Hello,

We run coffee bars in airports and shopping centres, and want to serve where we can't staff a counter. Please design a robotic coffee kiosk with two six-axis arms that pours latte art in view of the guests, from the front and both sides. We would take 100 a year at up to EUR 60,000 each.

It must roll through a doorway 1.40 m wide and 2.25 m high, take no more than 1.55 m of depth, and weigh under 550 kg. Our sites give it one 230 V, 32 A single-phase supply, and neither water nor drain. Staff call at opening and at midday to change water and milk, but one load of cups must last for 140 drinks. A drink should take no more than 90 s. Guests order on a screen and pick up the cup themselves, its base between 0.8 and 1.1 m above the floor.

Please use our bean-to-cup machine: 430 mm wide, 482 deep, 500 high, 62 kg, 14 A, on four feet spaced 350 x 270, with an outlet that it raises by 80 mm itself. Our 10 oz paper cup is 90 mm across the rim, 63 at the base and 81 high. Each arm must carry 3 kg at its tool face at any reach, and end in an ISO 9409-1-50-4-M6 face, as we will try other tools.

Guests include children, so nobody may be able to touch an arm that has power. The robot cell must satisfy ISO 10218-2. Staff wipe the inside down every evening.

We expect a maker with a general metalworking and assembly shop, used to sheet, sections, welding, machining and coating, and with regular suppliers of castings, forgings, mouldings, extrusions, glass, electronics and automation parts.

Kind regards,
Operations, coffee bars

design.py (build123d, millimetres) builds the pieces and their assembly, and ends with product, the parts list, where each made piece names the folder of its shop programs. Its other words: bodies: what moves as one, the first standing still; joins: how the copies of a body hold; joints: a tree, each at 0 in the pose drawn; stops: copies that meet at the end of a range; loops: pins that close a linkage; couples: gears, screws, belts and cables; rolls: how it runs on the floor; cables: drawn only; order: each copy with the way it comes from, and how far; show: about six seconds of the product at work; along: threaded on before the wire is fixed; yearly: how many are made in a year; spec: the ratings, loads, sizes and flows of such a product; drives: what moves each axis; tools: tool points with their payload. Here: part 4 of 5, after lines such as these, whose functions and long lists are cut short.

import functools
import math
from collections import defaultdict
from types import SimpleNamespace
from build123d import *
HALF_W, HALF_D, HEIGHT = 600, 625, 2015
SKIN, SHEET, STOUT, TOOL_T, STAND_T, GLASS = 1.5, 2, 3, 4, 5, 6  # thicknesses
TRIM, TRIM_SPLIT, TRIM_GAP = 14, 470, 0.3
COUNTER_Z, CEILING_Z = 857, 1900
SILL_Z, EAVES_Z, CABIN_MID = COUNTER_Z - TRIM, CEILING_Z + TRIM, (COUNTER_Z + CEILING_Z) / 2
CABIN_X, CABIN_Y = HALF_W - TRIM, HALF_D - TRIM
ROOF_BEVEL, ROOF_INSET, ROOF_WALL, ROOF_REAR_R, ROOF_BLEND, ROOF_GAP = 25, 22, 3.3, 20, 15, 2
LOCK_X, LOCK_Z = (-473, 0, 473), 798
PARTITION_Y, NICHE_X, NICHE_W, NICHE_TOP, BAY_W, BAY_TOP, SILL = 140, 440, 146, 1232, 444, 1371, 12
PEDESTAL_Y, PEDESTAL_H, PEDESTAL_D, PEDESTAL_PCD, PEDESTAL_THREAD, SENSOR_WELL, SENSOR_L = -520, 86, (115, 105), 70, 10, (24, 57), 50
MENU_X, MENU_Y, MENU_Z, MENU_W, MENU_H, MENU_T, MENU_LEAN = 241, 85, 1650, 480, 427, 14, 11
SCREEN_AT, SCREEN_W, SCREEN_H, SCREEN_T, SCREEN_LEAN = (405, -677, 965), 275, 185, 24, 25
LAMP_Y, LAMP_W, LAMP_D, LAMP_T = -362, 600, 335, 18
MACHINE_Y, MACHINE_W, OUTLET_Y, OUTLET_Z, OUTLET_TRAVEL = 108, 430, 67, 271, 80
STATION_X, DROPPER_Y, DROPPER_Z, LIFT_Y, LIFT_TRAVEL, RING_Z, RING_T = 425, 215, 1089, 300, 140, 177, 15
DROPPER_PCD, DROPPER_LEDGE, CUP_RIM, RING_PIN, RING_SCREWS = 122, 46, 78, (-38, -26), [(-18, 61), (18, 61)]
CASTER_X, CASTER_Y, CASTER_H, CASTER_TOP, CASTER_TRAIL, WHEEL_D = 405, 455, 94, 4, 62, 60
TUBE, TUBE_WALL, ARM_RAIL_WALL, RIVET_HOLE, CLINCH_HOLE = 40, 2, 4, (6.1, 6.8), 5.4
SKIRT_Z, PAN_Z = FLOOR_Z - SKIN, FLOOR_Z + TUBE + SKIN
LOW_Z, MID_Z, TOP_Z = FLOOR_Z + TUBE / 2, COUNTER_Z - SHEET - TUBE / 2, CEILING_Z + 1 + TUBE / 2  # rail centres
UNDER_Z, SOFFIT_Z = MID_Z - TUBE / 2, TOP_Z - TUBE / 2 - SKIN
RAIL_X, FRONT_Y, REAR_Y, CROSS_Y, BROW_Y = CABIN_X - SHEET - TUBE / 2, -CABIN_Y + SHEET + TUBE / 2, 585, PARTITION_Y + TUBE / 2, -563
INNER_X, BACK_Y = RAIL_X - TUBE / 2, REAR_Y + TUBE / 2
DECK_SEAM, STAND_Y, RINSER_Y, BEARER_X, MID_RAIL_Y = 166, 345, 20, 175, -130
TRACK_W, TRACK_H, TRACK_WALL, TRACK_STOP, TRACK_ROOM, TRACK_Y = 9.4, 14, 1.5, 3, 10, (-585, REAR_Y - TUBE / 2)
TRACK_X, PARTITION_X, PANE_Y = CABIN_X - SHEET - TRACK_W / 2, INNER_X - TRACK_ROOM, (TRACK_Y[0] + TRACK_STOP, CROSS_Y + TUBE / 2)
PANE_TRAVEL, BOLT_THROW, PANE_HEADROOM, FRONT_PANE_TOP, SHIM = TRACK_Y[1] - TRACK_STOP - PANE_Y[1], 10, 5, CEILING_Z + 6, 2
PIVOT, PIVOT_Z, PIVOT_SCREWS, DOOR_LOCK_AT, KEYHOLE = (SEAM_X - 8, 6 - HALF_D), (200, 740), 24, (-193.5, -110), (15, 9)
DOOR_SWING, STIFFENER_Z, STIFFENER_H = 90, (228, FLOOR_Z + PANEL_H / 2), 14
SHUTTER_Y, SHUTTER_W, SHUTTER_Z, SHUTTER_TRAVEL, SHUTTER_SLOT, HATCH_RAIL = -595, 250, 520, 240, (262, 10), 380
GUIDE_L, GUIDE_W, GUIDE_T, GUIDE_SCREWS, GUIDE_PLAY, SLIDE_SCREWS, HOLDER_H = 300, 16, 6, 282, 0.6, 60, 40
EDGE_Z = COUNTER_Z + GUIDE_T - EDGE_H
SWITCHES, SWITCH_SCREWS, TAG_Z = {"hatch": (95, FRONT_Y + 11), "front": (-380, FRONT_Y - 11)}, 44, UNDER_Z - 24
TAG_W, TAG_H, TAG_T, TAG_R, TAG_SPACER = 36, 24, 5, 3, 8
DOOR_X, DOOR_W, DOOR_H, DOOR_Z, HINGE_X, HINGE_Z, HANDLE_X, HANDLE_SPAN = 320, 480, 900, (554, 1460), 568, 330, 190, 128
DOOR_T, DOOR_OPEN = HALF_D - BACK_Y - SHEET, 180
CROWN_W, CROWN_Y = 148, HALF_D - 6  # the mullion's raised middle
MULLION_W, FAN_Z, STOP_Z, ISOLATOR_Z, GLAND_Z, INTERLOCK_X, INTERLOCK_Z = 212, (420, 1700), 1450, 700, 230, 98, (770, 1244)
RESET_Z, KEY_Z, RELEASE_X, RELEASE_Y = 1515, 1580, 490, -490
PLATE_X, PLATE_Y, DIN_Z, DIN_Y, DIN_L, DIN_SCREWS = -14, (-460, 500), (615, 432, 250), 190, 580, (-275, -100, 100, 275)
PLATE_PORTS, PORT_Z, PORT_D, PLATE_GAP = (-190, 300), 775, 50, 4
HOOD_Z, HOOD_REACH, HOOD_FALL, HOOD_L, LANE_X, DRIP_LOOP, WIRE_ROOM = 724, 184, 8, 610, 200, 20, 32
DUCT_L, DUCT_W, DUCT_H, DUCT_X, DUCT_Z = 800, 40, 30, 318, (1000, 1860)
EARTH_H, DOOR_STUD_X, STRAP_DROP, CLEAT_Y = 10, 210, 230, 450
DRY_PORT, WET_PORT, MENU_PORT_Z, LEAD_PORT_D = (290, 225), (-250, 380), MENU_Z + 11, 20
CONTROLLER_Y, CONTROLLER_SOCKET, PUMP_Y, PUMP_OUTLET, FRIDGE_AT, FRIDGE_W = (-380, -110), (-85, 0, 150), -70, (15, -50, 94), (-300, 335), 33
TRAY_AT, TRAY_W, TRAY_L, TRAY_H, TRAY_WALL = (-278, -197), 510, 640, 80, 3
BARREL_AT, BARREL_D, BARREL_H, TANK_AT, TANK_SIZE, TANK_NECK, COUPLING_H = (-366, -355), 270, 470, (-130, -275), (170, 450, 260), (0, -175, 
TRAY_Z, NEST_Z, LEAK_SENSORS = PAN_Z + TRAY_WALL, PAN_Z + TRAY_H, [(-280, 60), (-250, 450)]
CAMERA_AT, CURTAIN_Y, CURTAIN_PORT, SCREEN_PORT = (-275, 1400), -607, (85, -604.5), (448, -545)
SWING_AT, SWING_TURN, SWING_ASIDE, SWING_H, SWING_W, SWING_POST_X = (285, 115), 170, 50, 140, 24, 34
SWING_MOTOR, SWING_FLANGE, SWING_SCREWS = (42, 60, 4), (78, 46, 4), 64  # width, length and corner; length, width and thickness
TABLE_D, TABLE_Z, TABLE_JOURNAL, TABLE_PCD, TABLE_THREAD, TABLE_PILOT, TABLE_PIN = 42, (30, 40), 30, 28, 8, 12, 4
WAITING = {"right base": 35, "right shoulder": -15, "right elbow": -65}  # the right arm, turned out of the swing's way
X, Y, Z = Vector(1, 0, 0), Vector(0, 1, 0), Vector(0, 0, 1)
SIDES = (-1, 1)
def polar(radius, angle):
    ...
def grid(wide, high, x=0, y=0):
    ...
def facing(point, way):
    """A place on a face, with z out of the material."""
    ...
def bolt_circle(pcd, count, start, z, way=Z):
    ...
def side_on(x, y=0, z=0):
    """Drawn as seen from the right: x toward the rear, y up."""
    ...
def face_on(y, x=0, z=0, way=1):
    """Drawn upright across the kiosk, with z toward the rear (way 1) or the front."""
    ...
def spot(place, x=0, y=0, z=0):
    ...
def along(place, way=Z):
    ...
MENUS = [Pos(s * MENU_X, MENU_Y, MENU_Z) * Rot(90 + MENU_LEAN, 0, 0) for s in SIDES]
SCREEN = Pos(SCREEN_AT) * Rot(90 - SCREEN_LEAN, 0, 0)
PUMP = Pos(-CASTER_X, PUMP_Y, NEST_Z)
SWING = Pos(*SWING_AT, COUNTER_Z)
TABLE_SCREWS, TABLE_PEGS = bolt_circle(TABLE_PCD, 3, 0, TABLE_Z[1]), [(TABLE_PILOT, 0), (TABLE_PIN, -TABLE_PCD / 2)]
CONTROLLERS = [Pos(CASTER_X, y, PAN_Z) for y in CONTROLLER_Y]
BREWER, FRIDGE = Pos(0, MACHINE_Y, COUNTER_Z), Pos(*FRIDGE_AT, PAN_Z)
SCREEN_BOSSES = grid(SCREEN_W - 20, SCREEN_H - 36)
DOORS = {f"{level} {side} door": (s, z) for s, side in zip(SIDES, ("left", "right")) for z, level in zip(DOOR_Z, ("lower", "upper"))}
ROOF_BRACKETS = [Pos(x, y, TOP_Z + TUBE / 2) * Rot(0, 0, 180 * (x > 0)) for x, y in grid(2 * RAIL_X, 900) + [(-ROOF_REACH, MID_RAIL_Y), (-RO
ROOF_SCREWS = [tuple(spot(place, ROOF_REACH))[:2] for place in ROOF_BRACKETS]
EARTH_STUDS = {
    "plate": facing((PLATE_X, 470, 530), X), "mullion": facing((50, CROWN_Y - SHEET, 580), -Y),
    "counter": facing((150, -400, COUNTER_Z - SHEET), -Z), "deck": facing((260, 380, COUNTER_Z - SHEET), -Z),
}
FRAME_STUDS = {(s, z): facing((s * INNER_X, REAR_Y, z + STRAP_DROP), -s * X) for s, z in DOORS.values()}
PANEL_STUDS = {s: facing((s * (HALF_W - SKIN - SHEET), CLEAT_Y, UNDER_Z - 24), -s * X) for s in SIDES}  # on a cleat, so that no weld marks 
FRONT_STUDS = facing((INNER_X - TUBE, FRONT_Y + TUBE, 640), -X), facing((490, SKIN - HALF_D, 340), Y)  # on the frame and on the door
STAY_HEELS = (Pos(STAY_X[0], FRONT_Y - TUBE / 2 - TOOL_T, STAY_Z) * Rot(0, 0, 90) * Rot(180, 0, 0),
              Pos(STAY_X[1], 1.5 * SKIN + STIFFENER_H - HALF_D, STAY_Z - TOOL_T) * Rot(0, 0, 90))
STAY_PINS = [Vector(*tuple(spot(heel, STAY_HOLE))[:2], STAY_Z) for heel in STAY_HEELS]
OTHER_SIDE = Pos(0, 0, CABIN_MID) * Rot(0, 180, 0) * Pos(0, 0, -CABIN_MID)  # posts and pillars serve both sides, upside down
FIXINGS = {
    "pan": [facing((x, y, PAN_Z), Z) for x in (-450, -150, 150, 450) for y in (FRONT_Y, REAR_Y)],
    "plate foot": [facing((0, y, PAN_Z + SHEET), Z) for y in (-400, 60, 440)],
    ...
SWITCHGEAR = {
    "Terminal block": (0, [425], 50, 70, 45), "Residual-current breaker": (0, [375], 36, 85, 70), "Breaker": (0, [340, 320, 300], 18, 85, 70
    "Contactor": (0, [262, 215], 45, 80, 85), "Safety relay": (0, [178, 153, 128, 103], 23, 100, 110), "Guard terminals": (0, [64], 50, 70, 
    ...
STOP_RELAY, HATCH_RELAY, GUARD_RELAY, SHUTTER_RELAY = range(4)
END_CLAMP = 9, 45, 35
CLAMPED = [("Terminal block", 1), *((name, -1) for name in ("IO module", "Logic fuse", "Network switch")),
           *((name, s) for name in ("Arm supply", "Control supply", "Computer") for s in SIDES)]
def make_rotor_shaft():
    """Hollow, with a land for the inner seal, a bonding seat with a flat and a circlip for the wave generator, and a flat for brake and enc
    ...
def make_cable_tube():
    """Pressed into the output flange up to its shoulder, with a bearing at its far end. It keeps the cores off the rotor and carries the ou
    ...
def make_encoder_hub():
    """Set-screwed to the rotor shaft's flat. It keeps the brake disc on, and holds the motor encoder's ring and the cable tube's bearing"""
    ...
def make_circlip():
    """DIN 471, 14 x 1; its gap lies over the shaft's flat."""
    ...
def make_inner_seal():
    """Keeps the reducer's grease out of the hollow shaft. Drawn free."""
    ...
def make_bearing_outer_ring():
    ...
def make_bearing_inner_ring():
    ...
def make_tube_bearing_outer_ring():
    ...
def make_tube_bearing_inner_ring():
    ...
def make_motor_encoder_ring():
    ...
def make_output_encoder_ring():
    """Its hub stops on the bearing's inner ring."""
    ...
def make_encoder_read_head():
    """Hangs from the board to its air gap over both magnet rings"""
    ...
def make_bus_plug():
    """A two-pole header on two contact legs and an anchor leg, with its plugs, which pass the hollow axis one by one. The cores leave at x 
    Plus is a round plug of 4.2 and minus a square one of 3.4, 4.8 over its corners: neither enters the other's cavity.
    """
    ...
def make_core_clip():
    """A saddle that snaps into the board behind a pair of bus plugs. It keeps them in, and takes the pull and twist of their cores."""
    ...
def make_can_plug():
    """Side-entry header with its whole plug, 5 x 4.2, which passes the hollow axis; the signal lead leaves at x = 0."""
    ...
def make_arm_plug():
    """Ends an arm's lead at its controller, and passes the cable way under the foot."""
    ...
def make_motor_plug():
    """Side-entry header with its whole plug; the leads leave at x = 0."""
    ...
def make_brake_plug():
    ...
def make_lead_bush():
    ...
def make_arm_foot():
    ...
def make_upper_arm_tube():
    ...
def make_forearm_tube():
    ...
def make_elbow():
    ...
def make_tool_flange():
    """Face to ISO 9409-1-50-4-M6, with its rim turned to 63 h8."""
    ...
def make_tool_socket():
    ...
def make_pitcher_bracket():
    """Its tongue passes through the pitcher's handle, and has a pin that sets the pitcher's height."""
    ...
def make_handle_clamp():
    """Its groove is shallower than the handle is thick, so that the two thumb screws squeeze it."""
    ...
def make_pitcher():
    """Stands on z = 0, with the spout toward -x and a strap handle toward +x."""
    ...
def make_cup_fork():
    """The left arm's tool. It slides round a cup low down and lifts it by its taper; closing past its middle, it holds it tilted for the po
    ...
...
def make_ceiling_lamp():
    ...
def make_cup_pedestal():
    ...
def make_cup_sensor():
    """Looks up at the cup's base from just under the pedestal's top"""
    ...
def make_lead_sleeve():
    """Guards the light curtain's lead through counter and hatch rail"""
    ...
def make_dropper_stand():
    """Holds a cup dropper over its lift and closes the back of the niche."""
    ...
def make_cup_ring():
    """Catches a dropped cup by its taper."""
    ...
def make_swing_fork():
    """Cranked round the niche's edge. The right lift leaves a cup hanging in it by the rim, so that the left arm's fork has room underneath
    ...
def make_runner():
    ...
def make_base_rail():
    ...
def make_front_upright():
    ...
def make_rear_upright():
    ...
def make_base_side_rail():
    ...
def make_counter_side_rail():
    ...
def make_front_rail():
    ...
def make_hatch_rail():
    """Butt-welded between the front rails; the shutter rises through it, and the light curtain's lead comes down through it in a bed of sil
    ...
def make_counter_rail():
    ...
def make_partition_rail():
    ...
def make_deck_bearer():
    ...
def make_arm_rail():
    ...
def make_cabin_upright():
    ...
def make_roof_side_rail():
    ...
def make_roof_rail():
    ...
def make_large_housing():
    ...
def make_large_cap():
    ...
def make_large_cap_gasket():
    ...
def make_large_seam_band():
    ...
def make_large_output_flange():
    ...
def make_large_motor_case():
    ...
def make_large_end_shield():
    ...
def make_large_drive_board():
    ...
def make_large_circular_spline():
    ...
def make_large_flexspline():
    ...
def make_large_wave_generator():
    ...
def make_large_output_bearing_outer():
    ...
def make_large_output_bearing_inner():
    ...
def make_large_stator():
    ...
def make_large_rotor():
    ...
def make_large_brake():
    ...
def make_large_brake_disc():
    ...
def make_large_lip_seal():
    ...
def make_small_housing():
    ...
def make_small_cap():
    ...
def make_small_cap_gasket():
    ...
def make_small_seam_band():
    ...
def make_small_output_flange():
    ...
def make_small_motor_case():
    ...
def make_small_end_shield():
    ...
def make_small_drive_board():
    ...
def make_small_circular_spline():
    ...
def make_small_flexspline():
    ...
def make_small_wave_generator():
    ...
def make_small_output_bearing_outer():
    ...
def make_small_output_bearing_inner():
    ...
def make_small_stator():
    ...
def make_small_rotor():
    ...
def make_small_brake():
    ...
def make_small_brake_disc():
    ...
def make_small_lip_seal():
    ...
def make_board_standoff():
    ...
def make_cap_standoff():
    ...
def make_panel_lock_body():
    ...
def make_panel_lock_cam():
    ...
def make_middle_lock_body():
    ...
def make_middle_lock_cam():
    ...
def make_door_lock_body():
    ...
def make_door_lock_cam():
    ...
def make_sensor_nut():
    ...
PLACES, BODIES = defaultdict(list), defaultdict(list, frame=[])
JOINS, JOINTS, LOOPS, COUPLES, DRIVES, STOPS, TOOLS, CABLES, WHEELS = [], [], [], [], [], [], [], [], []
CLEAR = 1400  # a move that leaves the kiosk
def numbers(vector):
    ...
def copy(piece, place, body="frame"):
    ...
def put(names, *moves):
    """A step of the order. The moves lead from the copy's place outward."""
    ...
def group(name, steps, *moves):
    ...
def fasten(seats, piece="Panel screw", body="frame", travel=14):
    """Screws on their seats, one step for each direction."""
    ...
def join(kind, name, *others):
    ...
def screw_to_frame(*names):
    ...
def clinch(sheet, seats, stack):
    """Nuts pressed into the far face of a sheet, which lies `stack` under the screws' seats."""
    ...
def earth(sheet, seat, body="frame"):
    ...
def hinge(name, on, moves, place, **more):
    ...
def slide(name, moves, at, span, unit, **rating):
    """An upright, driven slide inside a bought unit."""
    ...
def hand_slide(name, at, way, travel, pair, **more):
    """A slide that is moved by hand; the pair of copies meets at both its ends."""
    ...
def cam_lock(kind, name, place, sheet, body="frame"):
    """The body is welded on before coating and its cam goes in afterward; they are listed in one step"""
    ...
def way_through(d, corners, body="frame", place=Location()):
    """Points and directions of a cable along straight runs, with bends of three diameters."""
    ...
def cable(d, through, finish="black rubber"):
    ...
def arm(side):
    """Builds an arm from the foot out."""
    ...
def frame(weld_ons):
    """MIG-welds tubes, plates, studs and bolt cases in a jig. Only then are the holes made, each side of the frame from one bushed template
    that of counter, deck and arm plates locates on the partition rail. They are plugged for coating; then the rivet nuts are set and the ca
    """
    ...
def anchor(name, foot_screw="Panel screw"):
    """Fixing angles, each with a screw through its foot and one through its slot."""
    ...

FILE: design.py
def dry_bay():
    """Pan and bulkhead, switchgear under its hood, and controllers."""
    pan, plate = copy("Floor pan", Pos(0, 0, PAN_Z - SKIN)), copy("Electrical plate", ELECTRICAL_PLATE)
    bulkhead = put(plate) + earth(plate, EARTH_STUDS["plate"])
    for name, t in (("rails", 1), ("hood", SKIN), ("plate slots", TOOL_T)):
        bulkhead += clinch(plate, FIXINGS[name], t + SHEET)
    steps = group("floor", put(pan) + clinch(pan, FIXINGS["fridge angles"], TOOL_T + SKIN), Z * 5, Y * CLEAR) + group("bulkhead", bulkhead, Y * CLEAR)
    steps += screw_to_frame("pan", "plate foot") + anchor("plate", "Frame screw")
    steps += put([join("snap", copy("Cable grommet", side_on(PLATE_X, y, PORT_Z)), plate) for y in PLATE_PORTS], X * CLEAR)
    rails = [copy("DIN rail", side_on(PLATE_X, DIN_Y, z)) for z in DIN_Z]
    steps += put(rails, X * CLEAR) + fasten(FIXINGS["rails"])
    gear = [(y, rail, name) for name, (rail, places, *_) in SWITCHGEAR.items() for y in places]
    for name, s in CLAMPED:
        rail, places, wide, *_ = SWITCHGEAR[name]
        gear += [(y + s * (wide + END_CLAMP[0]) / 2, rail, "End clamp") for y in places]
    for y, rail, name in sorted(gear, reverse=True):
        steps += put(join("clamp", copy(name, side_on(PLATE_X, y, DIN_Z[rail])), rails[rail]), -Y * CLEAR)
    steps += put(copy("Drip hood", HOOD), X * CLEAR) + fasten(FIXINGS["hood"])
    return steps + put([copy("Arm controller", place) for place in CONTROLLERS], Z * 30, X * CLEAR) + fasten(FIXINGS["controllers"], "Frame screw", travel=170)


def wet_bay():
    """Pump, fresh barrel and waste tank in a tray that holds a whole barrel; either lifts out through the front door by itself. The fridge stands behind."""
    tray, nest, pump = join("glue", copy("Spill tray", Pos(*TRAY_AT, PAN_Z)), "Floor pan-1"), copy("Barrel nest", NEST), copy("Water pump", PUMP)
    steps = put(tray, Z * 30, -X * CLEAR) + put(join("glue", copy("Leak sensor", Pos(*LEAK_SENSORS[0], TRAY_Z)), tray), Z * 100, -X * CLEAR)
    pump_set = put(join("rests", nest, tray)) + clinch(nest, FIXINGS["pump"], 2 * SHEET) + put(pump, Z * 30) + fasten(FIXINGS["pump"])
    pump_set += put(join("press", copy("Hose divider", PUMP * Pos(PUMP_OUTLET)), pump), Z * 30)  # a push-in collet
    steps += group("pump set", pump_set, Z * 100, -X * CLEAR)
    for piece, at, lid, neck in (("Water barrel", BARREL_AT, "Barrel probe", (0, 0, BARREL_H)), ("Waste tank", TANK_AT, "Tank cap", TANK_NECK)):
        place = Pos(*at, TRAY_Z)
        vessel = join("rests", copy(piece, place), tray)
        steps += put(vessel, Z * TRAY_H, -Y * CLEAR) + put(join("rests", copy(lid, place * Pos(neck)), vessel), Z * 80, -Y * CLEAR)
    return steps + put(copy("Milk fridge", FRIDGE), Z * 30, Y * CLEAR) + anchor("fridge")


def hatch():
    """The shutter is bonded to its carriage, and goes up into its guides from below."""
    steps = put(join("glue", copy("Lead sleeve", Pos(*CURTAIN_PORT, COUNTER_Z)), "Hatch rail-1"), -Z * 60, -Y * 100)
    steps += [step for z, way in ((COUNTER_Z, Z), (UNDER_Z - GUIDE_T, -Z)) for step in put(copy("Shutter guide", Pos(0, SHUTTER_Y, z)), way * 40, -Y * 100)]
    place, back = Pos(0, FRONT_Y + TUBE / 2), SHUTTER_Y + GLASS / 2
    unit = [copy("Shutter slide", place), copy("Shutter carriage", place, "shutter")]
    glass = join("glue", copy("Shutter", face_on(back - GLASS), "shutter"), unit[1])
    tag = join("glue", copy("Guard tag", face_on(back, SWITCHES["hatch"][0], TAG_Z - SHUTTER_TRAVEL), "shutter"), glass)
    edge = join("glue", copy("Safety edge", Pos(0, SHUTTER_Y, EDGE_Z), "shutter"), glass)
    steps += screw_to_frame("guides") + group("shutter unit", put(unit) + put(glass, -Y * 30) + put(tag, Y * 30) + put(edge, Z * 30), -Z * 100, -Y * 200)
    steps += put([copy("Guard switch", Pos(*at, UNDER_Z) * Rot(180, 0, 0)) for at in SWITCHES.values()], -Z * 20, Y * 80)
    slide("shutter", "shutter", spot(place, 0, -4, SHUTTER_Z + HOLDER_H / 2), [0, SHUTTER_TRAVEL], unit, rated=40, peak=60, speed=200, brake=True)
    STOPS.extend({"joint": "shutter", "at": end, "between": unit} for end in (0, SHUTTER_TRAVEL))
    return steps + screw_to_frame("slide", "switches")


def cup_station(s):
    """A lift under a dropper; the left lift is drawn up, the right one down. The left arm's fork empties the left one, the cup swing the right one."""
    side, x, drop = ("left", "right")[s > 0], s * STATION_X, LIFT_TRAVEL * (s > 0)
    body, label, seat = f"{side} cup carriage", f"{side} cup lift", Pos(x, DROPPER_Y, COUNTER_Z + RING_Z - drop)
    lift = [copy("Cup lift", Pos(x, LIFT_Y, COUNTER_Z)), copy("Lift carriage", Pos(x, LIFT_Y, COUNTER_Z - drop), body)]
    ring = copy("Cup ring", seat, body)
    steps = put(lift) + put(ring, Z * 80) + fasten([seat * Pos(*at, RING_T) for at in RING_SCREWS], "Ring screw", body, 70)
    steps += put(join("press", copy("Ring pin", seat * Pos(*RING_PIN, RING_T - 45), body), ring), Z * 80)
    steps = group(label, steps, Z * 60, Y * CLEAR) + fasten(FIXINGS["lifts"][s + 1:s + 3])
    top = Pos(x, DROPPER_Y, DROPPER_Z)
    dropper = [copy("Cup dropper", top), copy("Cup magazine", top)]
    tower = put(copy("Dropper stand", Pos(x, DROPPER_Y, COUNTER_Z))) + put(dropper, Z * 30) + fasten([top * p for p in bolt_circle(DROPPER_PCD, 3, 90, -STAND_T, -Z)])
    cup = join("rests", copy("Paper cup", top * Pos(0, 0, DROPPER_LEDGE - CUP_RIM)), dropper[0])  # the lowest of the stack
    slide(label, body, (x, LIFT_Y, seat.position.Z), [drop - LIFT_TRAVEL, drop], lift, rated=60, peak=100, speed=120)
    if s > 0:
        JOINTS[-1]["after"] = {"cup swing": SWING_ASIDE}
    STOPS.extend({"joint": label, "at": end, "between": lift} for end in (drop - LIFT_TRAVEL, drop))
    return steps + group(f"{side} dropper", tower, Z * 15, Y * CLEAR) + fasten(FIXINGS["stands"][s + 1:s + 3]) + put(cup, Z * 700, Y * CLEAR)


def cup_swing():
    """Takes a cup off the right lift and swings it out of the niche, into the left arm's reach. It is drawn parked in the niche"""
    body = "cup swing"
    unit = [copy("Swing drive", SWING), copy("Swing table", SWING, body)]
    hinge(body, "frame", body, SWING * facing((0, 0, TABLE_Z[0]), -Z), range=[0, SWING_TURN], after=WAITING)
    DRIVES.append({"joint": body, "by": unit, "rated": 1, "peak": 1.5, "speed": 180})
    steps = put(unit, Z * 70, -Y * CLEAR) + fasten(FIXINGS["swing"]) + put(copy("Swing fork", SWING, body), Z * 10, -Y * CLEAR)
    return steps + fasten([SWING * Pos(0, 0, TOOL_T) * p for p in TABLE_SCREWS], body=body)

def work_cell():
    """Counter, partition, menus, stations, coffee machine, arms and ceiling."""
    counter, deck, wall = copy("Counter", DECK), copy("Rear deck", DECK), copy("Partition", PARTITION)
    stand = Pos(0, PEDESTAL_Y, COUNTER_Z)
    pedestal = copy("Cup pedestal", stand)
    top = put(counter) + clinch(counter, FIXINGS["rinser"], SKIN + SHEET) + clinch(counter, FIXINGS["swing"], SWING_FLANGE[2] + SHEET)
    top += earth(counter, EARTH_STUDS["counter"])
    sensor = put(copy("Cup sensor", stand * Pos(0, 0, PEDESTAL_H)), -Z * 120) + put(copy("Sensor nut", stand * facing((0, 0, SENSOR_WELL[1]), -Z)), -Z * 120)
    top += group("cup stand", put(pedestal) + sensor, Z * 30) + fasten([stand * p for p in bolt_circle(PEDESTAL_PCD, 3, 90, -SHEET, -Z)])
    top += put(join("glue", copy("Light curtain", Pos(0, CURTAIN_Y, COUNTER_Z)), counter), Z * 100)
    top += put(join("snap", copy("Lead grommet", Pos(*SCREEN_PORT, COUNTER_Z)), counter), Z * 100)
    top += put(join("snap", copy("Lead grommet", facing((0, PEDESTAL_Y, COUNTER_Z - SHEET), -Z)), counter), -Z * 100)
    buttons = [Pos(s * RELEASE_X, RELEASE_Y, COUNTER_Z) for s in SIDES]
    top += put([copy("Brake release button", at) for at in buttons], Z * 60) + put([copy("Panel nut", at * facing((0, 0, -SHEET), -Z)) for at in buttons], -Z * 60)
    top += put(copy("Pitcher rinser", Pos(0, RINSER_Y, COUNTER_Z)), Z * 60) + fasten(FIXINGS["rinser"])
    back = put(deck) + clinch(deck, FIXINGS["lifts"] + FIXINGS["machine angles"], TOOL_T + SHEET) + clinch(deck, FIXINGS["stands"], STAND_T + SHEET)
    back += earth(deck, EARTH_STUDS["deck"])
    steps = group("counter top", top, Z * 70, -Y * CLEAR) + group("machine deck", back, Z * 15, Y * CLEAR)
    steps += screw_to_frame("counter", "deck")  # the counter's seams are then filled with food-grade silicone, which is not drawn
    steps += hatch() + put(wall, -Y * 40, Z * 0.5, X * CLEAR) + put([copy("Frame screw", seat) for seat in FIXINGS["partition foot"]], Z * 60, Y * CLEAR)
    steps += put([copy("Partition shim", seat * Pos(0, 0, -SKIN - SHIM)) for seat in FIXINGS["partition sides"]], Y * 60) + screw_to_frame("partition sides")
    steps += put([join("snap", copy("Lead grommet", face_on(PARTITION_Y + SKIN, s * MENU_X, MENU_PORT_Z)), wall) for s in SIDES], Y * CLEAR)
    steps += put(join("glue", copy("Camera", face_on(PARTITION_Y + SKIN, *CAMERA_AT)), wall), Y * CLEAR)
    for s, place in zip(SIDES, MENUS):
        panel, bracket, seats = copy("Menu panel", place), copy("Menu bracket", side_on(s * MENU_X, PARTITION_Y, MENU_Z)), FIXINGS["menus"][2 * s + 2:2 * s + 6]
        menu = put(bracket) + clinch(bracket, seats, SKIN + SHEET) + put([panel, join("glue", copy("Menu light", place), panel)], -Y * 60)  # the strip comes bonded on
        menu += fasten([place * facing((x, y, -MENU_T - SHEET), -Z) for x, y in grid(100, 100)])
        steps += group(f"menu {1 + (s > 0)}", menu, -Y * CLEAR) + fasten(seats)
    steps += cup_station(-1) + cup_station(1) + cup_swing()
    machine = [copy(piece, BREWER) for piece in ("Coffee machine", "Drip tray", "Machine screen", "Steam wand", "Bean hopper")]
    machine.append(copy("Coffee spout", BREWER * Pos(0, OUTLET_Y), "outlet"))
    slide("coffee outlet", "outlet", spot(BREWER, 0, OUTLET_Y, OUTLET_Z), [0, OUTLET_TRAVEL], [machine[0], machine[-1]], rated=20, peak=35, speed=80)
    steps += put(machine, Z * 15, Y * CLEAR) + anchor("machine")
    fittings = [join("snap", copy("Cable grommet", Pos(*WET_PORT, COUNTER_Z)), deck), join("glue", copy("Deck collar", Pos(*DRY_PORT, COUNTER_Z)), deck),
                join("glue", copy("Leak sensor", Pos(*LEAK_SENSORS[1], COUNTER_Z)), deck)]
    steps += put(fittings, Z * 60, Y * CLEAR)
    ducts = face_on(PARTITION_Y + SKIN, DUCT_X, DUCT_Z[0] + DUCT_L / 2), face_on(PARTITION_Y + SKIN, DUCT_X - DUCT_W - DUCT_L / 2 + 12, DUCT_Z[1]) * Rot(0, 0, 90)
    steps += put([join("glue", copy("Cable duct", place), wall) for place in ducts], Y * CLEAR)
    lamp = CEILING * Pos(0, LAMP_Y)
    roof = put(copy("Ceiling", CEILING)) + put(copy("Ceiling lamp", lamp), -Z * 30) + fasten([lamp * Pos(x, y, SKIN) for x, y in LAMP_SCREWS])
    steps += group("lit ceiling", roof, -Z * 10, -Y * CLEAR) + screw_to_frame("ceiling")
    steps += arm("left") + arm("right")
    return steps + put(join("rests", copy("Paper cup", stand * Pos(0, 0, PEDESTAL_H)), pedestal), -Y * CLEAR)


def sliding_pane(s):
    """A side pane between two tracks, and the bolt that keeps it shut. Bolt and switch go in after coating, but are listed with their case"""
    k, side = 1 + (s > 0), ("left", "right")[s > 0]
    place = face_on(CROSS_Y + TUBE / 2, s * (RAIL_X - TRACK_ROOM), STOP_Z) * Rot(0, 0, 90 + 90 * s)
    bolt = [join("weld", copy("Pane bolt case", place), f"Cabin upright-{k}"), copy("Pane bolt", place, f"{side} pane bolt")]
    lower = join("glue", copy("Pane track", Pos(s * TRACK_X, 0, MID_Z + TUBE / 2)), f"Counter side rail-{k}")
    head = Pos(s * TRACK_X, 0, TOP_Z - TUBE / 2) * Rot(0, 180, 0)
    upper = join("glue", copy("Pane track", head), f"Roof side rail-{k}")
    lined = group(f"{side} upper track", put(upper) + put(join("glue", copy("Track pile", head), upper), -Z * 30), Z * 30)
    pane = copy("Side pane", side_on(s * TRACK_X - GLASS / 2, 0, COUNTER_Z), f"{side} pane")
    hand_slide(f"{side} pane bolt", spot(place, *BOLT_AXIS.origin), -s * X, BOLT_THROW, bolt, holds_by=bolt)
    hand_slide(f"{side} pane", (s * TRACK_X, 0, COUNTER_Z), Y, PANE_TRAVEL, [pane, lower], after={f"{side} pane bolt": BOLT_THROW})
    return put(bolt, Y * 60), group(f"{side} window", put(pane) + put(lower, -Z * 30) + lined, s * X * 100)


def glazing(windows):
    """The front pane is bedded in glazing silicone on the counter and behind the posts; the bed's 1 mm is not drawn"""
    front = copy("Front pane", face_on(SHEET - CABIN_Y, 0, COUNTER_Z))
    steps = put(join("glue", front, "Counter-1"), -Y * 100) + order_screen()
    for s, window, turn in zip(SIDES, windows, (Location(), OTHER_SIDE)):
        steps += window + put(join("glue", copy("Corner post", turn * POST), front), s * X * 250)
        sheet = copy("Cabin side", turn * CABIN_SIDE)
        pillar = join("weld", copy("Rear pillar", turn * side_on(-HALF_W, 0, CABIN_MID)), sheet)  # TIG stitches
        steps += group(f"cabin side {1 + (s > 0)}", put(sheet) + put(pillar, Y * 120), s * X * 100)
    steps += screw_to_frame("posts", "cabin sides")
    return steps + put(join("glue", copy("Arch edging", face_on(SHEET - CABIN_Y - STOUT, 0, COUNTER_Z)), front), -Y * 50)


def rear():
    """Mullion with its fittings, and the four doors."""
    inside, mullion = CROWN_Y - SHEET, copy("Mullion", MULLION)
    panel = put(mullion) + earth(mullion, EARTH_STUDS["mullion"]) + put([copy("Fan", face_on(inside, 0, z, -1)) for z in FAN_Z], -Y * 30)
    panel += fasten([facing((x, inside + SHEET, z + y), Y) for z in FAN_Z for x, y in FAN_SCREWS])
    fittings = {"Service switch": KEY_Z, "Reset button": RESET_Z, "Emergency stop button": STOP_Z, "Mains isolator": ISOLATOR_Z, "Cable gland": GLAND_Z}
    panel += put([copy(piece, face_on(inside + SHEET, 0, z)) for piece, z in fittings.items()], Y * 60)
    panel += put([copy("Gland nut" if z == GLAND_Z else "Panel nut", face_on(inside, 0, z, -1)) for z in fittings.values()], -Y * 60)
    panel += put([copy("Door interlock", face_on(BACK_Y + SHEET, *at)) for at in INTERLOCKS], Y * 30)
    panel += fasten([facing((x, BACK_Y, z), -Y) for x, z in INTERLOCK_SCREWS])
    steps = group("service panel", panel, Y * 100) + screw_to_frame("mullion")
    for k, (body, (s, middle)) in enumerate(DOORS.items(), 1):
        place = face_on(HALF_D, s * DOOR_X, middle, -1) * Rot(0, 0, 90 - 90 * s)
        door, grip = copy("Rear door", place, body), place * Pos(-HANDLE_X, 0)
        leaf = put(door) + earth(door, place * Pos(DOOR_STUD_X, 0, SKIN), body)
        armature = join("glue", copy("Interlock actuator", face_on(HALF_D - SKIN, *INTERLOCKS[k - 1], -1), body), door)
        leaf += put(armature, -Y * 30)
        leaf += cam_lock("Door", f"{body} lock", place * Pos(*DOOR_LOCK_AT, SKIN) * Rot(0, 0, 90), door, body)
        for z in (middle - HINGE_Z, middle + HINGE_Z):
            at = Pos(s * HINGE_X, HALF_D, z) * Rot(0, 90 - 90 * s, 0)
            halves = [copy("Hinge frame leaf", at), join("weld", copy("Hinge door leaf", at, body), door)]
            leaf += put(halves, s * X * 40)
        leaf += put(copy("Door handle", grip * Rot(0, 180, 0), body), Y * 30) + fasten([grip * Pos(0, e * HANDLE_SPAN / 2, SKIN) for e in SIDES], body=body)
        steps += group(f"hung {body}", leaf, s * X * 8, Y * 100) + fasten(FIXINGS["hinges"][4 * k - 4:4 * k], "Frame screw", travel=20)
        hinge(body, "frame", body, facing((s * HINGE_X, HALF_D, middle), -s * Z), range=[0, DOOR_OPEN], after={f"{body} lock": 90})
        pillar = f"Rear pillar-{1 + (s > 0)}"
        STOPS.extend([{"joint": body, "at": 0, "between": [armature, f"Door interlock-{k}"]}, {"joint": body, "at": DOOR_OPEN, "between": [door, pillar]}])
    return steps


def front_door():
    body, locks = "front door", [f"panel lock {k}" for k in (1, 2, 3)]
    door = copy("Front panel", FRONT_PANEL, body)
    steps = put(door) + earth(door, FRONT_STUDS[1], body)
    for name, x in zip(locks, LOCK_X):
        place = face_on(SKIN - HALF_D, x, LOCK_Z)
        steps += cam_lock("Panel", name, place, door, body) if x else cam_lock("Middle", name, place * Rot(0, 0, -90), door, body)
    for z in PIVOT_Z:
        halves = [copy("Pivot frame leaf", Pos(*PIVOT, z)), join("weld", copy("Pivot door leaf", Pos(*PIVOT, z), body), door)]
        steps += put(halves, Y * 40)
    lower, upper = [join("glue", copy("Panel stiffener", face_on(SKIN - HALF_D, 0, z), body), door) for z in STIFFENER_Z]
    steps += group("stay rail", put(lower) + put(join("weld", copy("Stay bracket", STAY_HEELS[1], body), lower), Y * 40), Y * 80)
    seat = face_on(SKIN - HALF_D, SWITCHES["front"][0], TAG_Z)
    spacer = join("glue", copy("Tag spacer", seat, body), door)
    steps += put([upper, spacer], Y * 80) + put(join("glue", copy("Guard tag", seat * Pos(0, 0, TAG_SPACER), body), spacer), Y * 80)
    stay = copy("Door stay", Plane(STAY_PINS[1], x_dir=STAY_PINS[0] - STAY_PINS[1], z_dir=Z).location, "door stay")
    pins = [copy("Stay pin", Pos(at), on) for at, on in zip(STAY_PINS, ("frame", body))]
    hinge(body, "frame", body, Pos(*PIVOT, sum(PIVOT_Z) / 2), range=[0, DOOR_SWING], after=dict.fromkeys(locks, 90))
    hinge("door stay", body, "door stay", Pos(STAY_PINS[1] + Z * STOUT / 2))
    LOOPS.append({"type": "slot", "between": ["door stay", "frame"], "at": numbers(STAY_PINS[0] + Z * STOUT / 2), "axis": numbers(Z),
                  "along": numbers((STAY_PINS[0] - STAY_PINS[1]).normalized())})
    STOPS.extend([{"joint": body, "at": 0, "between": [door, "Corner post-1"]}, {"joint": body, "at": DOOR_SWING, "between": [stay, pins[0]]}])
    return group("hung front door", steps, -Z * 24, -Y * 120) + screw_to_frame("pivots") + put(stay, Z * 10, Y * 30, Z * 150, Y * 70, X * CLEAR) + put(pins, Z * 20)


def skins():
    """Side panels, which are screwed on from inside before the rear doors are hung, and trim."""
    steps = []
    for s, piece, place in ((-1, "Left side panel", SIDE_PANEL), (1, "Right side panel", Rot(0, 0, 180) * SIDE_PANEL)):
        panel, rows = copy(piece, place), [FIXINGS[name][s + 1:s + 3] for name in ("cleats", "lower cleats")]
        places = [Pos(spot(seat, z=-SHEET)) * Rot(0, 0, 90 - 90 * s) * Rot(turn, 0, 0) for seats, turn in zip(rows, (0, 180)) for seat in seats]
        cleats = [join("weld", copy("Panel cleat", at), panel) for at in places]  # spot welds
        steps += group(piece.lower(), put(panel) + put(cleats, -s * X * 80) + earth(cleats[1], PANEL_STUDS[s]), s * X * 100)
        for seats in rows:
            steps += put([copy("Frame screw", seat) for seat in seats], Z * (700 - seats[0].position.Z), -s * X * 100, Y * CLEAR)
    for z in (SILL_Z, CEILING_Z):  # the trim is held by structural tape
        steps += put(join("glue", copy("Trim run", Pos(0, 0, z)), "Corner post-1", "Corner post-2", "Cabin side-1", "Cabin side-2"), -Y * CLEAR)
    for k, (s, x) in enumerate(zip(SIDES, (-HALF_W, CABIN_X)), 1):
        steps += put(join("glue", copy("Trim bow", side_on(x, TRIM_SPLIT, CABIN_MID)), f"Cabin side-{k}"), s * X * 50)
    return steps


def order_screen():
    back, out = -SCREEN_T - STAND_T, along(SCREEN) * 50
    steps = put(copy("Screen stand", SCREEN)) + put(copy("Touchscreen", SCREEN), out) + fasten([SCREEN * facing((x, y, back), -Z) for x, y in grid(75, 75)])
    steps += put(copy("Screen housing", SCREEN), out) + fasten([SCREEN * facing((x, y, back), -Z) for x, y in SCREEN_BOSSES], "Housing screw")
    return group("order screen", steps, -Y * 150) + screw_to_frame("screen stand")


def roof():
    steps, seats = [], [Pos(x, y, HEIGHT) for x, y in ROOF_SCREWS]
    for k, (place, seat) in enumerate(zip(ROOF_BRACKETS, seats), 1):
        bracket = copy("Roof bracket", place)
        steps += group(f"roof stay {k}", put(bracket) + clinch(bracket, [seat], ROOF_WALL + SHEET), Z * 100)
    return steps + screw_to_frame("roof brackets") + put(copy("Roof cap", Pos(0, 0, EAVES_Z)), Z * 130) + fasten(seats)


def terminal(name, end, k=0, shift=0):
    """A lead's first three corners at a piece of switchgear: straight out of its top (1) or bottom (-1), then forward to the loom, falling so that drips run away."""
    rail, places, _, high, deep = SWITCHGEAR[name]
    x, y, z = PLATE_X + deep - 15, places[k] + shift, DIN_Z[rail] + end * high / 2
    return [(x, y, z), (x, y, z + end * WIRE_ROOM), (LANE_X, y, z + end * WIRE_ROOM - DRIP_LOOP * (end > 0))]

def wiring():
    """Under the counter the leads are laced into looms; each is drawn on its shortest way"""
    def lead(d, start, *corners, finish="grey plastic"):
        cable(d, way_through(d, [*start, *corners]), finish)

    def link(d, start, end):
        lead(d, start, *reversed(end))

    def port(k):
        return terminal("IO module", 1 if k < 8 else -1, shift=(12 * k - 45) if k < 8 else 10 * k - 100)

    def channel(k, shift=0):
        return terminal("Control fuse", -1, shift=36 - 8 * k + shift)

    def network(k):
        return terminal("Network switch", 1, shift=6 * k - 21)

    def relay(k, end, shift):
        return terminal("Safety relay", end, k, shift)

    def aloft(k):
        """Up through the rear deck's collar, in the k-th of eleven places."""
        dx, dy = polar(15, 360 * k / 11)
        return [(DRY_PORT[0] + dx, DRY_PORT[1] + dy, z) for z in (740, 910)]

    def ducted(k, top):
        """On up the partition's upright duct, in the k-th of ten places."""
        return aloft(k) + [(DUCT_X - 12 + 8 * (k % 4), PARTITION_Y + 10 + 9 * (k // 4), z) for z in (DUCT_Z[0] - 15, top)]

    def overhead(k, x):
        """And along its level duct as far as x."""
        corners = ducted(k, DUCT_Z[1] - 12 + 8 * (k % 4))
        return corners + [(x, *corners[-1][1:])]

    def in_mullion(x, top):
        return [(LANE_X, 540, 770), (x, 560, 770), (x, BACK_Y + 6, 770), (x, BACK_Y + 6, top)]

    def to_wet(k):
        """Through the electrical plate's rear port, in the k-th of eight places."""
        dy, dz = polar(14, 360 * k / 8)
        return [(x, PLATE_PORTS[1] + dy, PORT_Z + dz) for x in (LANE_X, -70)]

    # Mains
    lead(12, [(0, CROWN_Y + 22, GLAND_Z), (0, 535, GLAND_Z), (90, 535, GLAND_Z + 60), (90, 530, ISOLATOR_Z), (0, 530, ISOLATOR_Z), (0, CROWN_Y - 45, ISOLATOR_Z)], finish="black rubber")
    lead(8, terminal("Residual-current breaker", 1), (LANE_X, REAR_Y, ISOLATOR_Z), (9.5, REAR_Y, ISOLATOR_Z))
    link(8, terminal("Residual-current breaker", -1), terminal("Terminal block", 1))
    for k in range(3):
        link(6, terminal("Terminal block", -1, shift=10 * k - 10), terminal("Breaker", 1, k))
    lead(6, terminal("Breaker", -1, 1, -4), *to_wet(0), (-170, 314, PORT_Z), (-170, 314, PAN_Z + 450), finish="black rubber")
    link(6, terminal("Breaker", -1, 1, 4), terminal("Control supply", 1))
    link(6, terminal("Breaker", -1), terminal("Contactor", 1))
    link(6, terminal("Contactor", -1), terminal("Contactor", 1, 1))
    lead(10, terminal("Contactor", -1, 1), (*DRY_PORT, 620), (*DRY_PORT, 960), (MACHINE_W / 2 + 40, 330, 960), (MACHINE_W / 2, 330, 960), finish="black rubber")

    # Earth: from the terminal block to the frame and to each sheet's own stud, and straps from the frame to side panels and doors
    for k, stud in enumerate([*EARTH_STUDS.values(), FRAME_STUDS[1, DOOR_Z[0]]]):
        lead(4, terminal("Terminal block", SIDES[k % 2], shift=(-21, 16, 21)[k // 2]), spot(stud, z=90), spot(stud, z=EARTH_H), finish="green plastic")
    for s, stud in PANEL_STUDS.items():
        root = FRAME_STUDS[s, DOOR_Z[0]]
        lead(4, [spot(root, z=EARTH_H), spot(root, z=40)], spot(stud, z=90), spot(stud, z=EARTH_H), finish="green plastic")
    straps = {body: (FRAME_STUDS[s, z], facing((s * (DOOR_X + DOOR_STUD_X), HALF_D - SKIN, z), -Y)) for body, (s, z) in DOORS.items()} | {"front door": FRONT_STUDS}
    for body, (root, stud) in straps.items():  # each hangs beside its door's hinges
        fixed = way_through(4, [spot(root, z=EARTH_H), spot(root, z=44), spot(root, z=44) - Z * 15])
        cable(4, fixed + way_through(4, [spot(stud, z=26) + Z * 15, spot(stud, z=26), spot(stud, z=EARTH_H)], body), "green plastic")

    # 48 V, 24 V and network in the dry bay
    for k, (y, pole) in enumerate(zip(CONTROLLER_Y, (0, -12))):
        link(6, terminal("Breaker", -1, 2, 4 - 8 * k), terminal("Arm supply", 1, k))
        link(7, terminal("Arm supply", -1, k), terminal("Arm fuse", 1, 0, pole))
        link(7, terminal("Arm supply", -1, k, -20), terminal("Logic fuse", 1, 0, pole))
        link(7, terminal("Arm fuse", -1, 0, pole), terminal("Arm contactor", 1, 0, pole))
        link(7, terminal("Arm contactor", -1, 0, pole), terminal("Arm contactor", 1, 1, pole))
        link(3, terminal("Logic fuse", -1, 0, pole + 6), terminal("Guard terminals", -1, shift=4 * k - 22))
        feeds = ((4, channel(5, 4 * k - 2)), (4, terminal("Logic fuse", -1, 0, pole)), (7, terminal("Arm contactor", -1, 1, pole)), (5, network(k)),
                 (4, relay(HATCH_RELAY, -1, 4 * k - 8)), (3, terminal("Guard terminals", -1, shift=4 * k - 14)))
        for x, (d, start) in zip(range(380, 510, 25), feeds):
            lead(d, start, (LANE_X + 60, -50, 400), (x, y, 400), (x, y, PAN_Z + 150))
    link(8, terminal("Control supply", -1), terminal("Control fuse", 1))
    for start, end in ((channel(2), terminal("Guard terminals", -1, shift=20)), (channel(3), terminal("IO module", 1, shift=9)),
                       (channel(4, 2), terminal("Computer", 1, shift=10)), (channel(4, -2), terminal("Network switch", -1))):
        link(4, start, end)
    for k, end in enumerate([terminal("Computer", 1, shift=-30), terminal("IO module", -1, shift=-45), *(terminal("Lift driver", 1, n, -9) for n in range(3))], 2):
        link(5, network(k), end)

    # Stop circuits: the four safety relays' supply, their reports and what they switch, then what they watch
    for k in range(4):
        link(3, channel(1), relay(k, 1, 9))
        link(3, relay(k, -1, 0), terminal("IO module", -1, shift=30 + 6 * k))
    link(3, relay(STOP_RELAY, -1, -8), relay(GUARD_RELAY, 1, 5))
    link(3, relay(GUARD_RELAY, -1, 9), relay(HATCH_RELAY, 1, 5))
    link(4, channel(6), relay(GUARD_RELAY, 1, 1))
    link(4, relay(GUARD_RELAY, -1, -8), terminal("IO module", 1, shift=50))
    for k in range(3):
        link(4, relay(GUARD_RELAY, -1, 4), terminal("Lift driver", 1, k))
    link(4, relay(SHUTTER_RELAY, -1, 8), terminal("Lift driver", 1, 2, 9))
    for n, name in ((STOP_RELAY, "Contactor"), (HATCH_RELAY, "Arm contactor")):
        for k in range(2):
            link(3, relay(n, -1, 4 * k + 4), terminal(name, 1, k, 14))
    for shift, end in ((14, relay(STOP_RELAY, 1, -8)), (9, relay(GUARD_RELAY, 1, -4)), (4, relay(GUARD_RELAY, 1, -9)), (-1, port(5))):
        link(4, terminal("Guard terminals", -1, shift=shift), end)
    guards = [terminal("Guard terminals", 1, shift=21 - 6 * k) for k in range(8)]
    lead(4, relay(STOP_RELAY, 1, 0), *in_mullion(0, STOP_Z - 90), (0, REAR_Y, STOP_Z - 50), (0, REAR_Y, STOP_Z - 9.5))
    for s, start, z in zip(SIDES, (guards[0], guards[4]), (RESET_Z, KEY_Z)):
        lead(4, start, *in_mullion(s * 23, z - 90), (s * 23, REAR_Y, z - 50), (s * 23, REAR_Y, z), (s * 9.5, REAR_Y, z))
    for s, start in zip(SIDES, guards[6:]):
        lead(4, start, (LANE_X, RELEASE_Y, 775), (s * RELEASE_X, RELEASE_Y, 775), (s * RELEASE_X, RELEASE_Y, COUNTER_Z - 45))
    lead(2.8, relay(SHUTTER_RELAY, 1, 0), (LANE_X, CURTAIN_PORT[1], 760), (*CURTAIN_PORT, 760), (*CURTAIN_PORT, COUNTER_Z))
    x = SHUTTER_W / 2 + 1  # the safety edge's lead is bonded down the side of the glass, and hangs from its foot in a loop
    loom = way_through(2, [*relay(SHUTTER_RELAY, 1, -6), (LANE_X, SHUTTER_Y, 690), (LANE_X, SHUTTER_Y, 670)])
    cable(2, loom + way_through(2, [(x, SHUTTER_Y, SHUTTER_Z), (x, SHUTTER_Y, EDGE_Z + 2)], "shutter"))
    for s in SIDES:
        x, y, (low, high) = s * INTERLOCK_X, 550 + 6 * s, INTERLOCK_Z
        lead(4, guards[1], (LANE_X, y, low), (x, y, low), (x, BACK_Y + SHEET, low))
        lead(4, guards[2], *in_mullion(s * 30, high - 70), (s * 30, BACK_Y - 10.5, high - 40), (x, BACK_Y - 10.5, high), (x, BACK_Y + SHEET, high))
        x, y = s * (RAIL_X - TRACK_ROOM), CROSS_Y + TUBE / 2 + 8
        corners = overhead(3 if s > 0 else 2, s * (PARTITION_X - 10))
        lead(4, guards[3], *corners, (corners[-1][0], y, corners[-1][2]), (x, y, corners[-1][2]), (x, y, STOP_Z + 12))
    for start, (x, y) in zip((relay(HATCH_RELAY, 1, 0), guards[5]), SWITCHES.values()):
        lead(4, start, (LANE_X, -535, 700), (x, -535, 730), (x, y, 730), (x, y, UNDER_Z - 38))

    # Under the counter: lifts, shutter, cup swing, sensors, pump, fans and order screen
    fresh, waste = Pos(*BARREL_AT, TRAY_Z + BARREL_H), Pos(*TANK_AT, TRAY_Z) * Pos(TANK_NECK)
    lead(5, terminal("Lift driver", -1, 1), (STATION_X, LIFT_Y, 720), (STATION_X, LIFT_Y, COUNTER_Z - 40))
    lead(5, terminal("Lift driver", -1, 0), *to_wet(1), (-STATION_X, LIFT_Y, 776), (-STATION_X, LIFT_Y, COUNTER_Z - 40))
    lead(5, terminal("Lift driver", -1, 2), (LANE_X, FRONT_Y + TUBE / 2, SHUTTER_Z - 70), (21, FRONT_Y + TUBE / 2, SHUTTER_Z - 60))
    lead(5, port(1), (*SWING_AT, 720), spot(SWING, z=-SWING_MOTOR[1]))
    lead(4, port(0), (LANE_X, PEDESTAL_Y, 750), (0, PEDESTAL_Y, 750), (0, PEDESTAL_Y, COUNTER_Z + PEDESTAL_H - SENSOR_L))
    lead(5, port(2), *to_wet(2), (-CASTER_X, PUMP_Y + 50, 740), spot(PUMP, 0, 50, 87))
    for k, lid in enumerate((fresh, waste)):
        lead(3, port(3 + k), *to_wet(3 + k), spot(lid, 0, 22, 130), spot(lid, 0, 22, 15))
    lead(3, terminal("IO module", -1, shift=-30), *to_wet(7), (-150, 310, 765), (-150, 310, PAN_Z + 450))  # the milk fridge's level sensor
    lead(3, port(6), *to_wet(5), (*LEAK_SENSORS[0], 700), (*LEAK_SENSORS[0], TRAY_Z + 14))
    x, y = WET_PORT[0] - 4, WET_PORT[1] + 16
    lead(3, port(7), *to_wet(6), (x, y, 780), (x, y, 940), (*LEAK_SENSORS[1], 940), (*LEAK_SENSORS[1], COUNTER_Z + 14))
    lead(4, port(8), (LANE_X + 20, BACK_Y - 8, FAN_Z[0] - 40), (60, BACK_Y - 8, FAN_Z[0] - 40))
    lead(4, port(12), *in_mullion(50, FAN_Z[1] - 60))
    for start, x in ((terminal("Computer", 1, shift=-70), SCREEN_PORT[0] + 2), (channel(8), SCREEN_PORT[0] - 2.5)):
        socket, y = SCREEN * Pos(x - SCREEN_AT[0], -60, -SCREEN_T), SCREEN_PORT[1]
        lead(4, start, (LANE_X, -130, 480), (x, y, 700), (x, y, COUNTER_Z + 18), (x, FRONT_Y, COUNTER_Z + 5), (x, -650, COUNTER_Z + 5), spot(socket, z=-20), socket.position)

    # Up into the cabin, in ducts on the partition's back: the coffee machine's data line, lamp, menus, camera and droppers
    behind = PARTITION_Y + 50
    lead(5, terminal("Computer", 1, shift=-50), *aloft(10), (MACHINE_W / 2 + 30, 360, 930), (MACHINE_W / 2, 360, 930))
    lead(5, port(9), *ducted(7, 1810), (DUCT_X, behind, 1860), (DUCT_X, behind, 1970), (0, LAMP_Y, 1970), (0, LAMP_Y, SOFFIT_Z))
    for d, k, dx, starts in ((6, 4, 2.5, [terminal("Computer", 1, shift=shift) for shift in (30, 50)]), (4, 8, -3.5, [channel(7, shift) for shift in (2, -2)])):
        left, right = [[spot(place, dx, 0, -110), spot(place, dx, 0, -MENU_T)] for place in MENUS]
        lead(d, starts[0], *overhead(k, 50 - MENU_X), (dx - MENU_X, behind, DUCT_Z[1] - 12), *left)
        lead(d, starts[1], *ducted(k + 1, 1610), (DUCT_X - 4, behind - dx, 1670), *right)
    x, z = CAMERA_AT
    lead(4, terminal("Computer", 1, shift=70), *overhead(0, x + 30), (x, behind, DUCT_Z[1] - 12), (x, behind, z), (x, PARTITION_Y + SKIN + 16, z))
    x = STATION_X - 62
    lead(4, port(10), *overhead(1, 30 - x), (-x, behind, DUCT_Z[1] - 4), (-x, DROPPER_Y, DROPPER_Z + 120), (-x, DROPPER_Y, DROPPER_Z + 52))
    lead(4, port(11), *ducted(6, 1220), (DUCT_X + 4, DROPPER_Y, 1220), (x, DROPPER_Y, 1220), (x, DROPPER_Y, DROPPER_Z + 52))

    # Hoses: barrel to pump, pump to machine and rinser, milk to machine, drains to the waste tank. They are drawn solid, as cables
    (x, y), side = WET_PORT, -MACHINE_W / 2
    inlet, first, second = [spot(PUMP * Pos(PUMP_OUTLET), dx, 0, dz) for dx, dz in ((-35, 0), (-9, 28), (9, 28))]
    drains = [[spot(waste, dx, 0, z) for z in (190, COUPLING_H)] for dx in (-15, 15)]
    for d, corners in ((8, [spot(fresh, z=-40), spot(fresh, z=2 - BARREL_H)]),
                       (8, [spot(fresh, z=COUPLING_H), spot(fresh, z=130), (inlet.X, inlet.Y, 745), inlet]),
                       (8, [first, (first.X, first.Y, 670), (x + 8, y - 12, 670), (x + 8, y - 12, 920), (side, y - 12, 920)]),
                       (8, [second, (second.X, second.Y, 650), (-200, RINSER_Y + 20, 760), (-200, RINSER_Y + 20, 835), (-100, RINSER_Y + 20, 835)]),
                       (8, [(x + 8, y + 12, PAN_Z + 450), (x + 8, y + 12, 960), (side, y + 12, 960)]),
                       (14, [(side, y, 890), (x - 8, y, 890), (x - 8, y, 730), *drains[0]]),
                       (14, [(-100, RINSER_Y - 20, 829), (-165, RINSER_Y - 20, 829), (-165, RINSER_Y - 20, 745), *drains[1]])):
        lead(d, corners, finish="white plastic")


@functools.cache
def lay_out():
    """Fills the tables above, and gives the order of assembly."""
    bolts, windows = zip(*map(sliding_pane, SIDES))
    order = frame(sum(bolts, [])) + dry_bay() + wet_bay() + work_cell() + glazing(windows) + front_door() + skins() + rear() + roof()
    wiring()
    return order


def copies(name, piece):
    lay_out()
    return [place * piece for place in PLACES[name]]


if __name__ == "__main__":
    assembly = Compound(children=[
        *copies("Runner", make_runner()),  # Runner
        *copies("Base rail", make_base_rail()),  # Base rail
        *copies("Front upright", make_front_upright()),  # Front upright
        *copies("Rear upright", make_rear_upright()),  # Rear upright
        *copies("Base side rail", make_base_side_rail()),  # Base side rail
        *copies("Counter side rail", make_counter_side_rail()),  # Counter side rail
        *copies("Front rail", make_front_rail()),  # Front rail
        *copies("Hatch rail", make_hatch_rail()),  # Hatch rail
        *copies("Counter rail", make_counter_rail()),  # Counter rail
        *copies("Partition rail", make_partition_rail()),  # Partition rail
        *copies("Deck bearer", make_deck_bearer()),  # Deck bearer
        *copies("Arm rail", make_arm_rail()),  # Arm rail
        *copies("Cabin upright", make_cabin_upright()),  # Cabin upright
        *copies("Roof side rail", make_roof_side_rail()),  # Roof side rail
        *copies("Roof rail", make_roof_rail()),  # Roof rail
        *copies("Caster plate", make_caster_plate()),  # Caster plate
        *copies("Arm plate", make_arm_plate()),  # Arm plate
        *copies("Arm riser", make_arm_riser()),  # Arm riser
        *copies("Screen stand", make_screen_stand()),  # Screen stand
        *copies("Lock keeper", make_lock_keeper()),  # Lock keeper
        *copies("Stay bracket", make_stay_bracket()),  # Stay bracket
        *copies("Door stay", make_door_stay()),  # Door stay
        *copies("Floor pan", make_floor_pan()),  # Floor pan
        *copies("Rear deck", make_rear_deck()),  # Rear deck
        *copies("Barrel nest", make_barrel_nest()),  # Barrel nest
        *copies("Drip hood", make_drip_hood()),  # Drip hood
        *copies("Fixing angle", make_fixing_angle()),  # Fixing angle
        *copies("Pitcher bracket", make_pitcher_bracket()),  # Pitcher bracket
        *copies("Cup fork", make_cup_fork()),  # Cup fork
        *copies("Swing fork", make_swing_fork()),  # Swing fork
        *copies("Counter", make_counter()),  # Counter
        *copies("Electrical plate", make_electrical_plate()),  # Electrical plate
        *copies("Partition", make_partition()),  # Partition
        *copies("Ceiling", make_ceiling()),  # Ceiling
        *copies("Corner post", make_corner_post()),  # Corner post
        *copies("Cabin side", make_cabin_side()),  # Cabin side
        *copies("Rear pillar", make_rear_pillar()),  # Rear pillar
        *copies("Roof bracket", make_roof_bracket()),  # Roof bracket
        *copies("Left side panel", make_left_side_panel()),  # Left side panel
        *copies("Right side panel", make_right_side_panel()),  # Right side panel
        *copies("Panel cleat", make_panel_cleat()),  # Panel cleat
        *copies("Front panel", make_front_panel()),  # Front panel
        *copies("Panel stiffener", make_panel_stiffener()),  # Panel stiffener
        *copies("Mullion", make_mullion()),  # Mullion
        *copies("Rear door", make_rear_door()),  # Rear door
        *copies("Menu bracket", make_menu_bracket()),  # Menu bracket
        *copies("Dropper stand", make_dropper_stand()),  # Dropper stand
        *copies("Trim run", make_trim_run()),  # Trim run
        *copies("Trim bow", make_trim_bow()),  # Trim bow
        *copies("Arch edging", make_arch_edging()),  # Arch edging
        *copies("Roof cap", make_roof_cap()),  # Roof cap
        *copies("Screen housing", make_screen_housing()),  # Screen housing
        *copies("Cup pedestal", make_cup_pedestal()),  # Cup pedestal
        *copies("Shutter guide", make_shutter_guide()),  # Shutter guide
        *copies("Tag spacer", make_tag_spacer()),  # Tag spacer
        *copies("Cup ring", make_cup_ring()),  # Cup ring
        *copies("Handle clamp", make_handle_clamp()),  # Handle clamp
        *copies("Tool flange", make_tool_flange()),  # Tool flange
        *copies("Arm foot", make_arm_foot()),  # Arm foot
        *copies("Elbow", make_elbow()),  # Elbow
        *copies("Upper arm tube", make_upper_arm_tube()),  # Upper arm tube
        *copies("Forearm tube", make_forearm_tube()),  # Forearm tube
        *copies("Rotor shaft", make_rotor_shaft()),  # Rotor shaft
        *copies("Cable tube", make_cable_tube()),  # Cable tube
        *copies("Encoder hub", make_encoder_hub()),  # Encoder hub
        *copies("Large housing", make_large_housing()),  # Large housing
        *copies("Large cap", make_large_cap()),  # Large cap
        *copies("Large cap gasket", make_large_cap_gasket()),  # Large cap gasket
        *copies("Large seam band", make_large_seam_band()),  # Large seam band
        *copies("Large output flange", make_large_output_flange()),  # Large output flange
        *copies("Large motor case", make_large_motor_case()),  # Large motor case
        *copies("Large end shield", make_large_end_shield()),  # Large end shield
        *copies("Large drive board", make_large_drive_board()),  # Large drive board
        *copies("Large circular spline", make_large_circular_spline()),  # Large circular spline
        *copies("Large flexspline", make_large_flexspline()),  # Large flexspline
        *copies("Large wave generator", make_large_wave_generator()),  # Large wave generator
        *copies("Large output bearing outer", make_large_output_bearing_outer()),  # Large output bearing outer
        *copies("Large output bearing inner", make_large_output_bearing_inner()),  # Large output bearing inner
        *copies("Large stator", make_large_stator()),  # Large stator
        *copies("Large rotor", make_large_rotor()),  # Large rotor
        *copies("Large brake", make_large_brake()),  # Large brake
        *copies("Large brake disc", make_large_brake_disc()),  # Large brake disc
        *copies("Large lip seal", make_large_lip_seal()),  # Large lip seal
        *copies("Small housing", make_small_housing()),  # Small housing
        *copies("Small cap", make_small_cap()),  # Small cap
        *copies("Small cap gasket", make_small_cap_gasket()),  # Small cap gasket
        *copies("Small seam band", make_small_seam_band()),  # Small seam band
        *copies("Small output flange", make_small_output_flange()),  # Small output flange
        *copies("Small motor case", make_small_motor_case()),  # Small motor case
        *copies("Small end shield", make_small_end_shield()),  # Small end shield
        *copies("Small drive board", make_small_drive_board()),  # Small drive board
        *copies("Small circular spline", make_small_circular_spline()),  # Small circular spline
        *copies("Small flexspline", make_small_flexspline()),  # Small flexspline
        *copies("Small wave generator", make_small_wave_generator()),  # Small wave generator
        *copies("Small output bearing outer", make_small_output_bearing_outer()),  # Small output bearing outer
        *copies("Small output bearing inner", make_small_output_bearing_inner()),  # Small output bearing inner
        *copies("Small stator", make_small_stator()),  # Small stator
        *copies("Small rotor", make_small_rotor()),  # Small rotor
        *copies("Small brake", make_small_brake()),  # Small brake
        *copies("Small brake disc", make_small_brake_disc()),  # Small brake disc
        *copies("Small lip seal", make_small_lip_seal()),  # Small lip seal
        *copies("Bearing outer ring", make_bearing_outer_ring()),  # Bearing outer ring
        *copies("Bearing inner ring", make_bearing_inner_ring()),  # Bearing inner ring
        *copies("Tube bearing outer ring", make_tube_bearing_outer_ring()),  # Tube bearing outer ring
        *copies("Tube bearing inner ring", make_tube_bearing_inner_ring()),  # Tube bearing inner ring
        *copies("Inner seal", make_inner_seal()),  # Inner seal
        *copies("Circlip", make_circlip()),  # Circlip
        *copies("Motor encoder ring", make_motor_encoder_ring()),  # Motor encoder ring
        *copies("Output encoder ring", make_output_encoder_ring()),  # Output encoder ring
        *copies("Encoder read head", make_encoder_read_head()),  # Encoder read head
        *copies("Bus plug", make_bus_plug()),  # Bus plug
        *copies("Core clip", make_core_clip()),  # Core clip
        *copies("CAN plug", make_can_plug()),  # CAN plug
        *copies("Arm plug", make_arm_plug()),  # Arm plug
        *copies("Motor plug", make_motor_plug()),  # Motor plug
        *copies("Brake plug", make_brake_plug()),  # Brake plug
        *copies("Lead bush", make_lead_bush()),  # Lead bush
        *copies("Lead sleeve", make_lead_sleeve()),  # Lead sleeve
        *copies("Board standoff", make_board_standoff()),  # Board standoff
        *copies("Cap standoff", make_cap_standoff()),  # Cap standoff
        *copies("Tool socket", make_tool_socket()),  # Tool socket
        *copies("Pitcher", make_pitcher()),  # Pitcher
        *copies("Paper cup", make_paper_cup()),  # Paper cup
        *copies("Front pane", make_front_pane()),  # Front pane
        *copies("Side pane", make_side_pane()),  # Side pane
        *copies("Pane track", make_pane_track()),  # Pane track
        *copies("Track pile", make_track_pile()),  # Track pile
        *copies("Pane bolt case", make_pane_bolt_case()),  # Pane bolt case
        *copies("Pane bolt", make_pane_bolt()),  # Pane bolt
        *copies("Shutter", make_shutter()),  # Shutter
        *copies("Safety edge", make_safety_edge()),  # Safety edge
        *copies("Shutter slide", make_shutter_slide()),  # Shutter slide
        *copies("Shutter carriage", make_shutter_carriage()),  # Shutter carriage
        *copies("Guard switch", make_guard_switch()),  # Guard switch
        *copies("Guard tag", make_guard_tag()),  # Guard tag
        *copies("Panel lock body", make_panel_lock_body()),  # Panel lock body
        *copies("Panel lock cam", make_panel_lock_cam()),  # Panel lock cam
        *copies("Middle lock body", make_middle_lock_body()),  # Middle lock body
        *copies("Middle lock cam", make_middle_lock_cam()),  # Middle lock cam

        *copies("Door lock body", make_door_lock_body()),  # Door lock body
        *copies("Door lock cam", make_door_lock_cam()),  # Door lock cam
        *copies("Pivot frame leaf", make_pivot_frame_leaf()),  # Pivot frame leaf
        *copies("Pivot door leaf", make_pivot_door_leaf()),  # Pivot door leaf
        *copies("Stay pin", make_stay_pin()),  # Stay pin
        *copies("Hinge frame leaf", make_hinge_frame_leaf()),  # Hinge frame leaf
        *copies("Hinge door leaf", make_hinge_door_leaf()),  # Hinge door leaf
        *copies("Door handle", make_door_handle()),  # Door handle
        *copies("Door interlock", make_door_interlock()),  # Door interlock
        *copies("Interlock actuator", make_interlock_actuator()),  # Interlock actuator
        *copies("Caster top", make_caster_top()),  # Caster top
        *copies("Caster fork", make_caster_fork()),  # Caster fork
        *copies("Caster wheel", make_caster_wheel()),  # Caster wheel
        *copies("Menu panel", make_menu_panel()),  # Menu panel
        *copies("Menu light", make_menu_light()),  # Menu light
        *copies("Touchscreen", make_touchscreen()),  # Touchscreen
        *copies("Ceiling lamp", make_ceiling_lamp()),  # Ceiling lamp
        *copies("Cup sensor", make_cup_sensor()),  # Cup sensor
        *copies("Sensor nut", make_sensor_nut()),  # Sensor nut
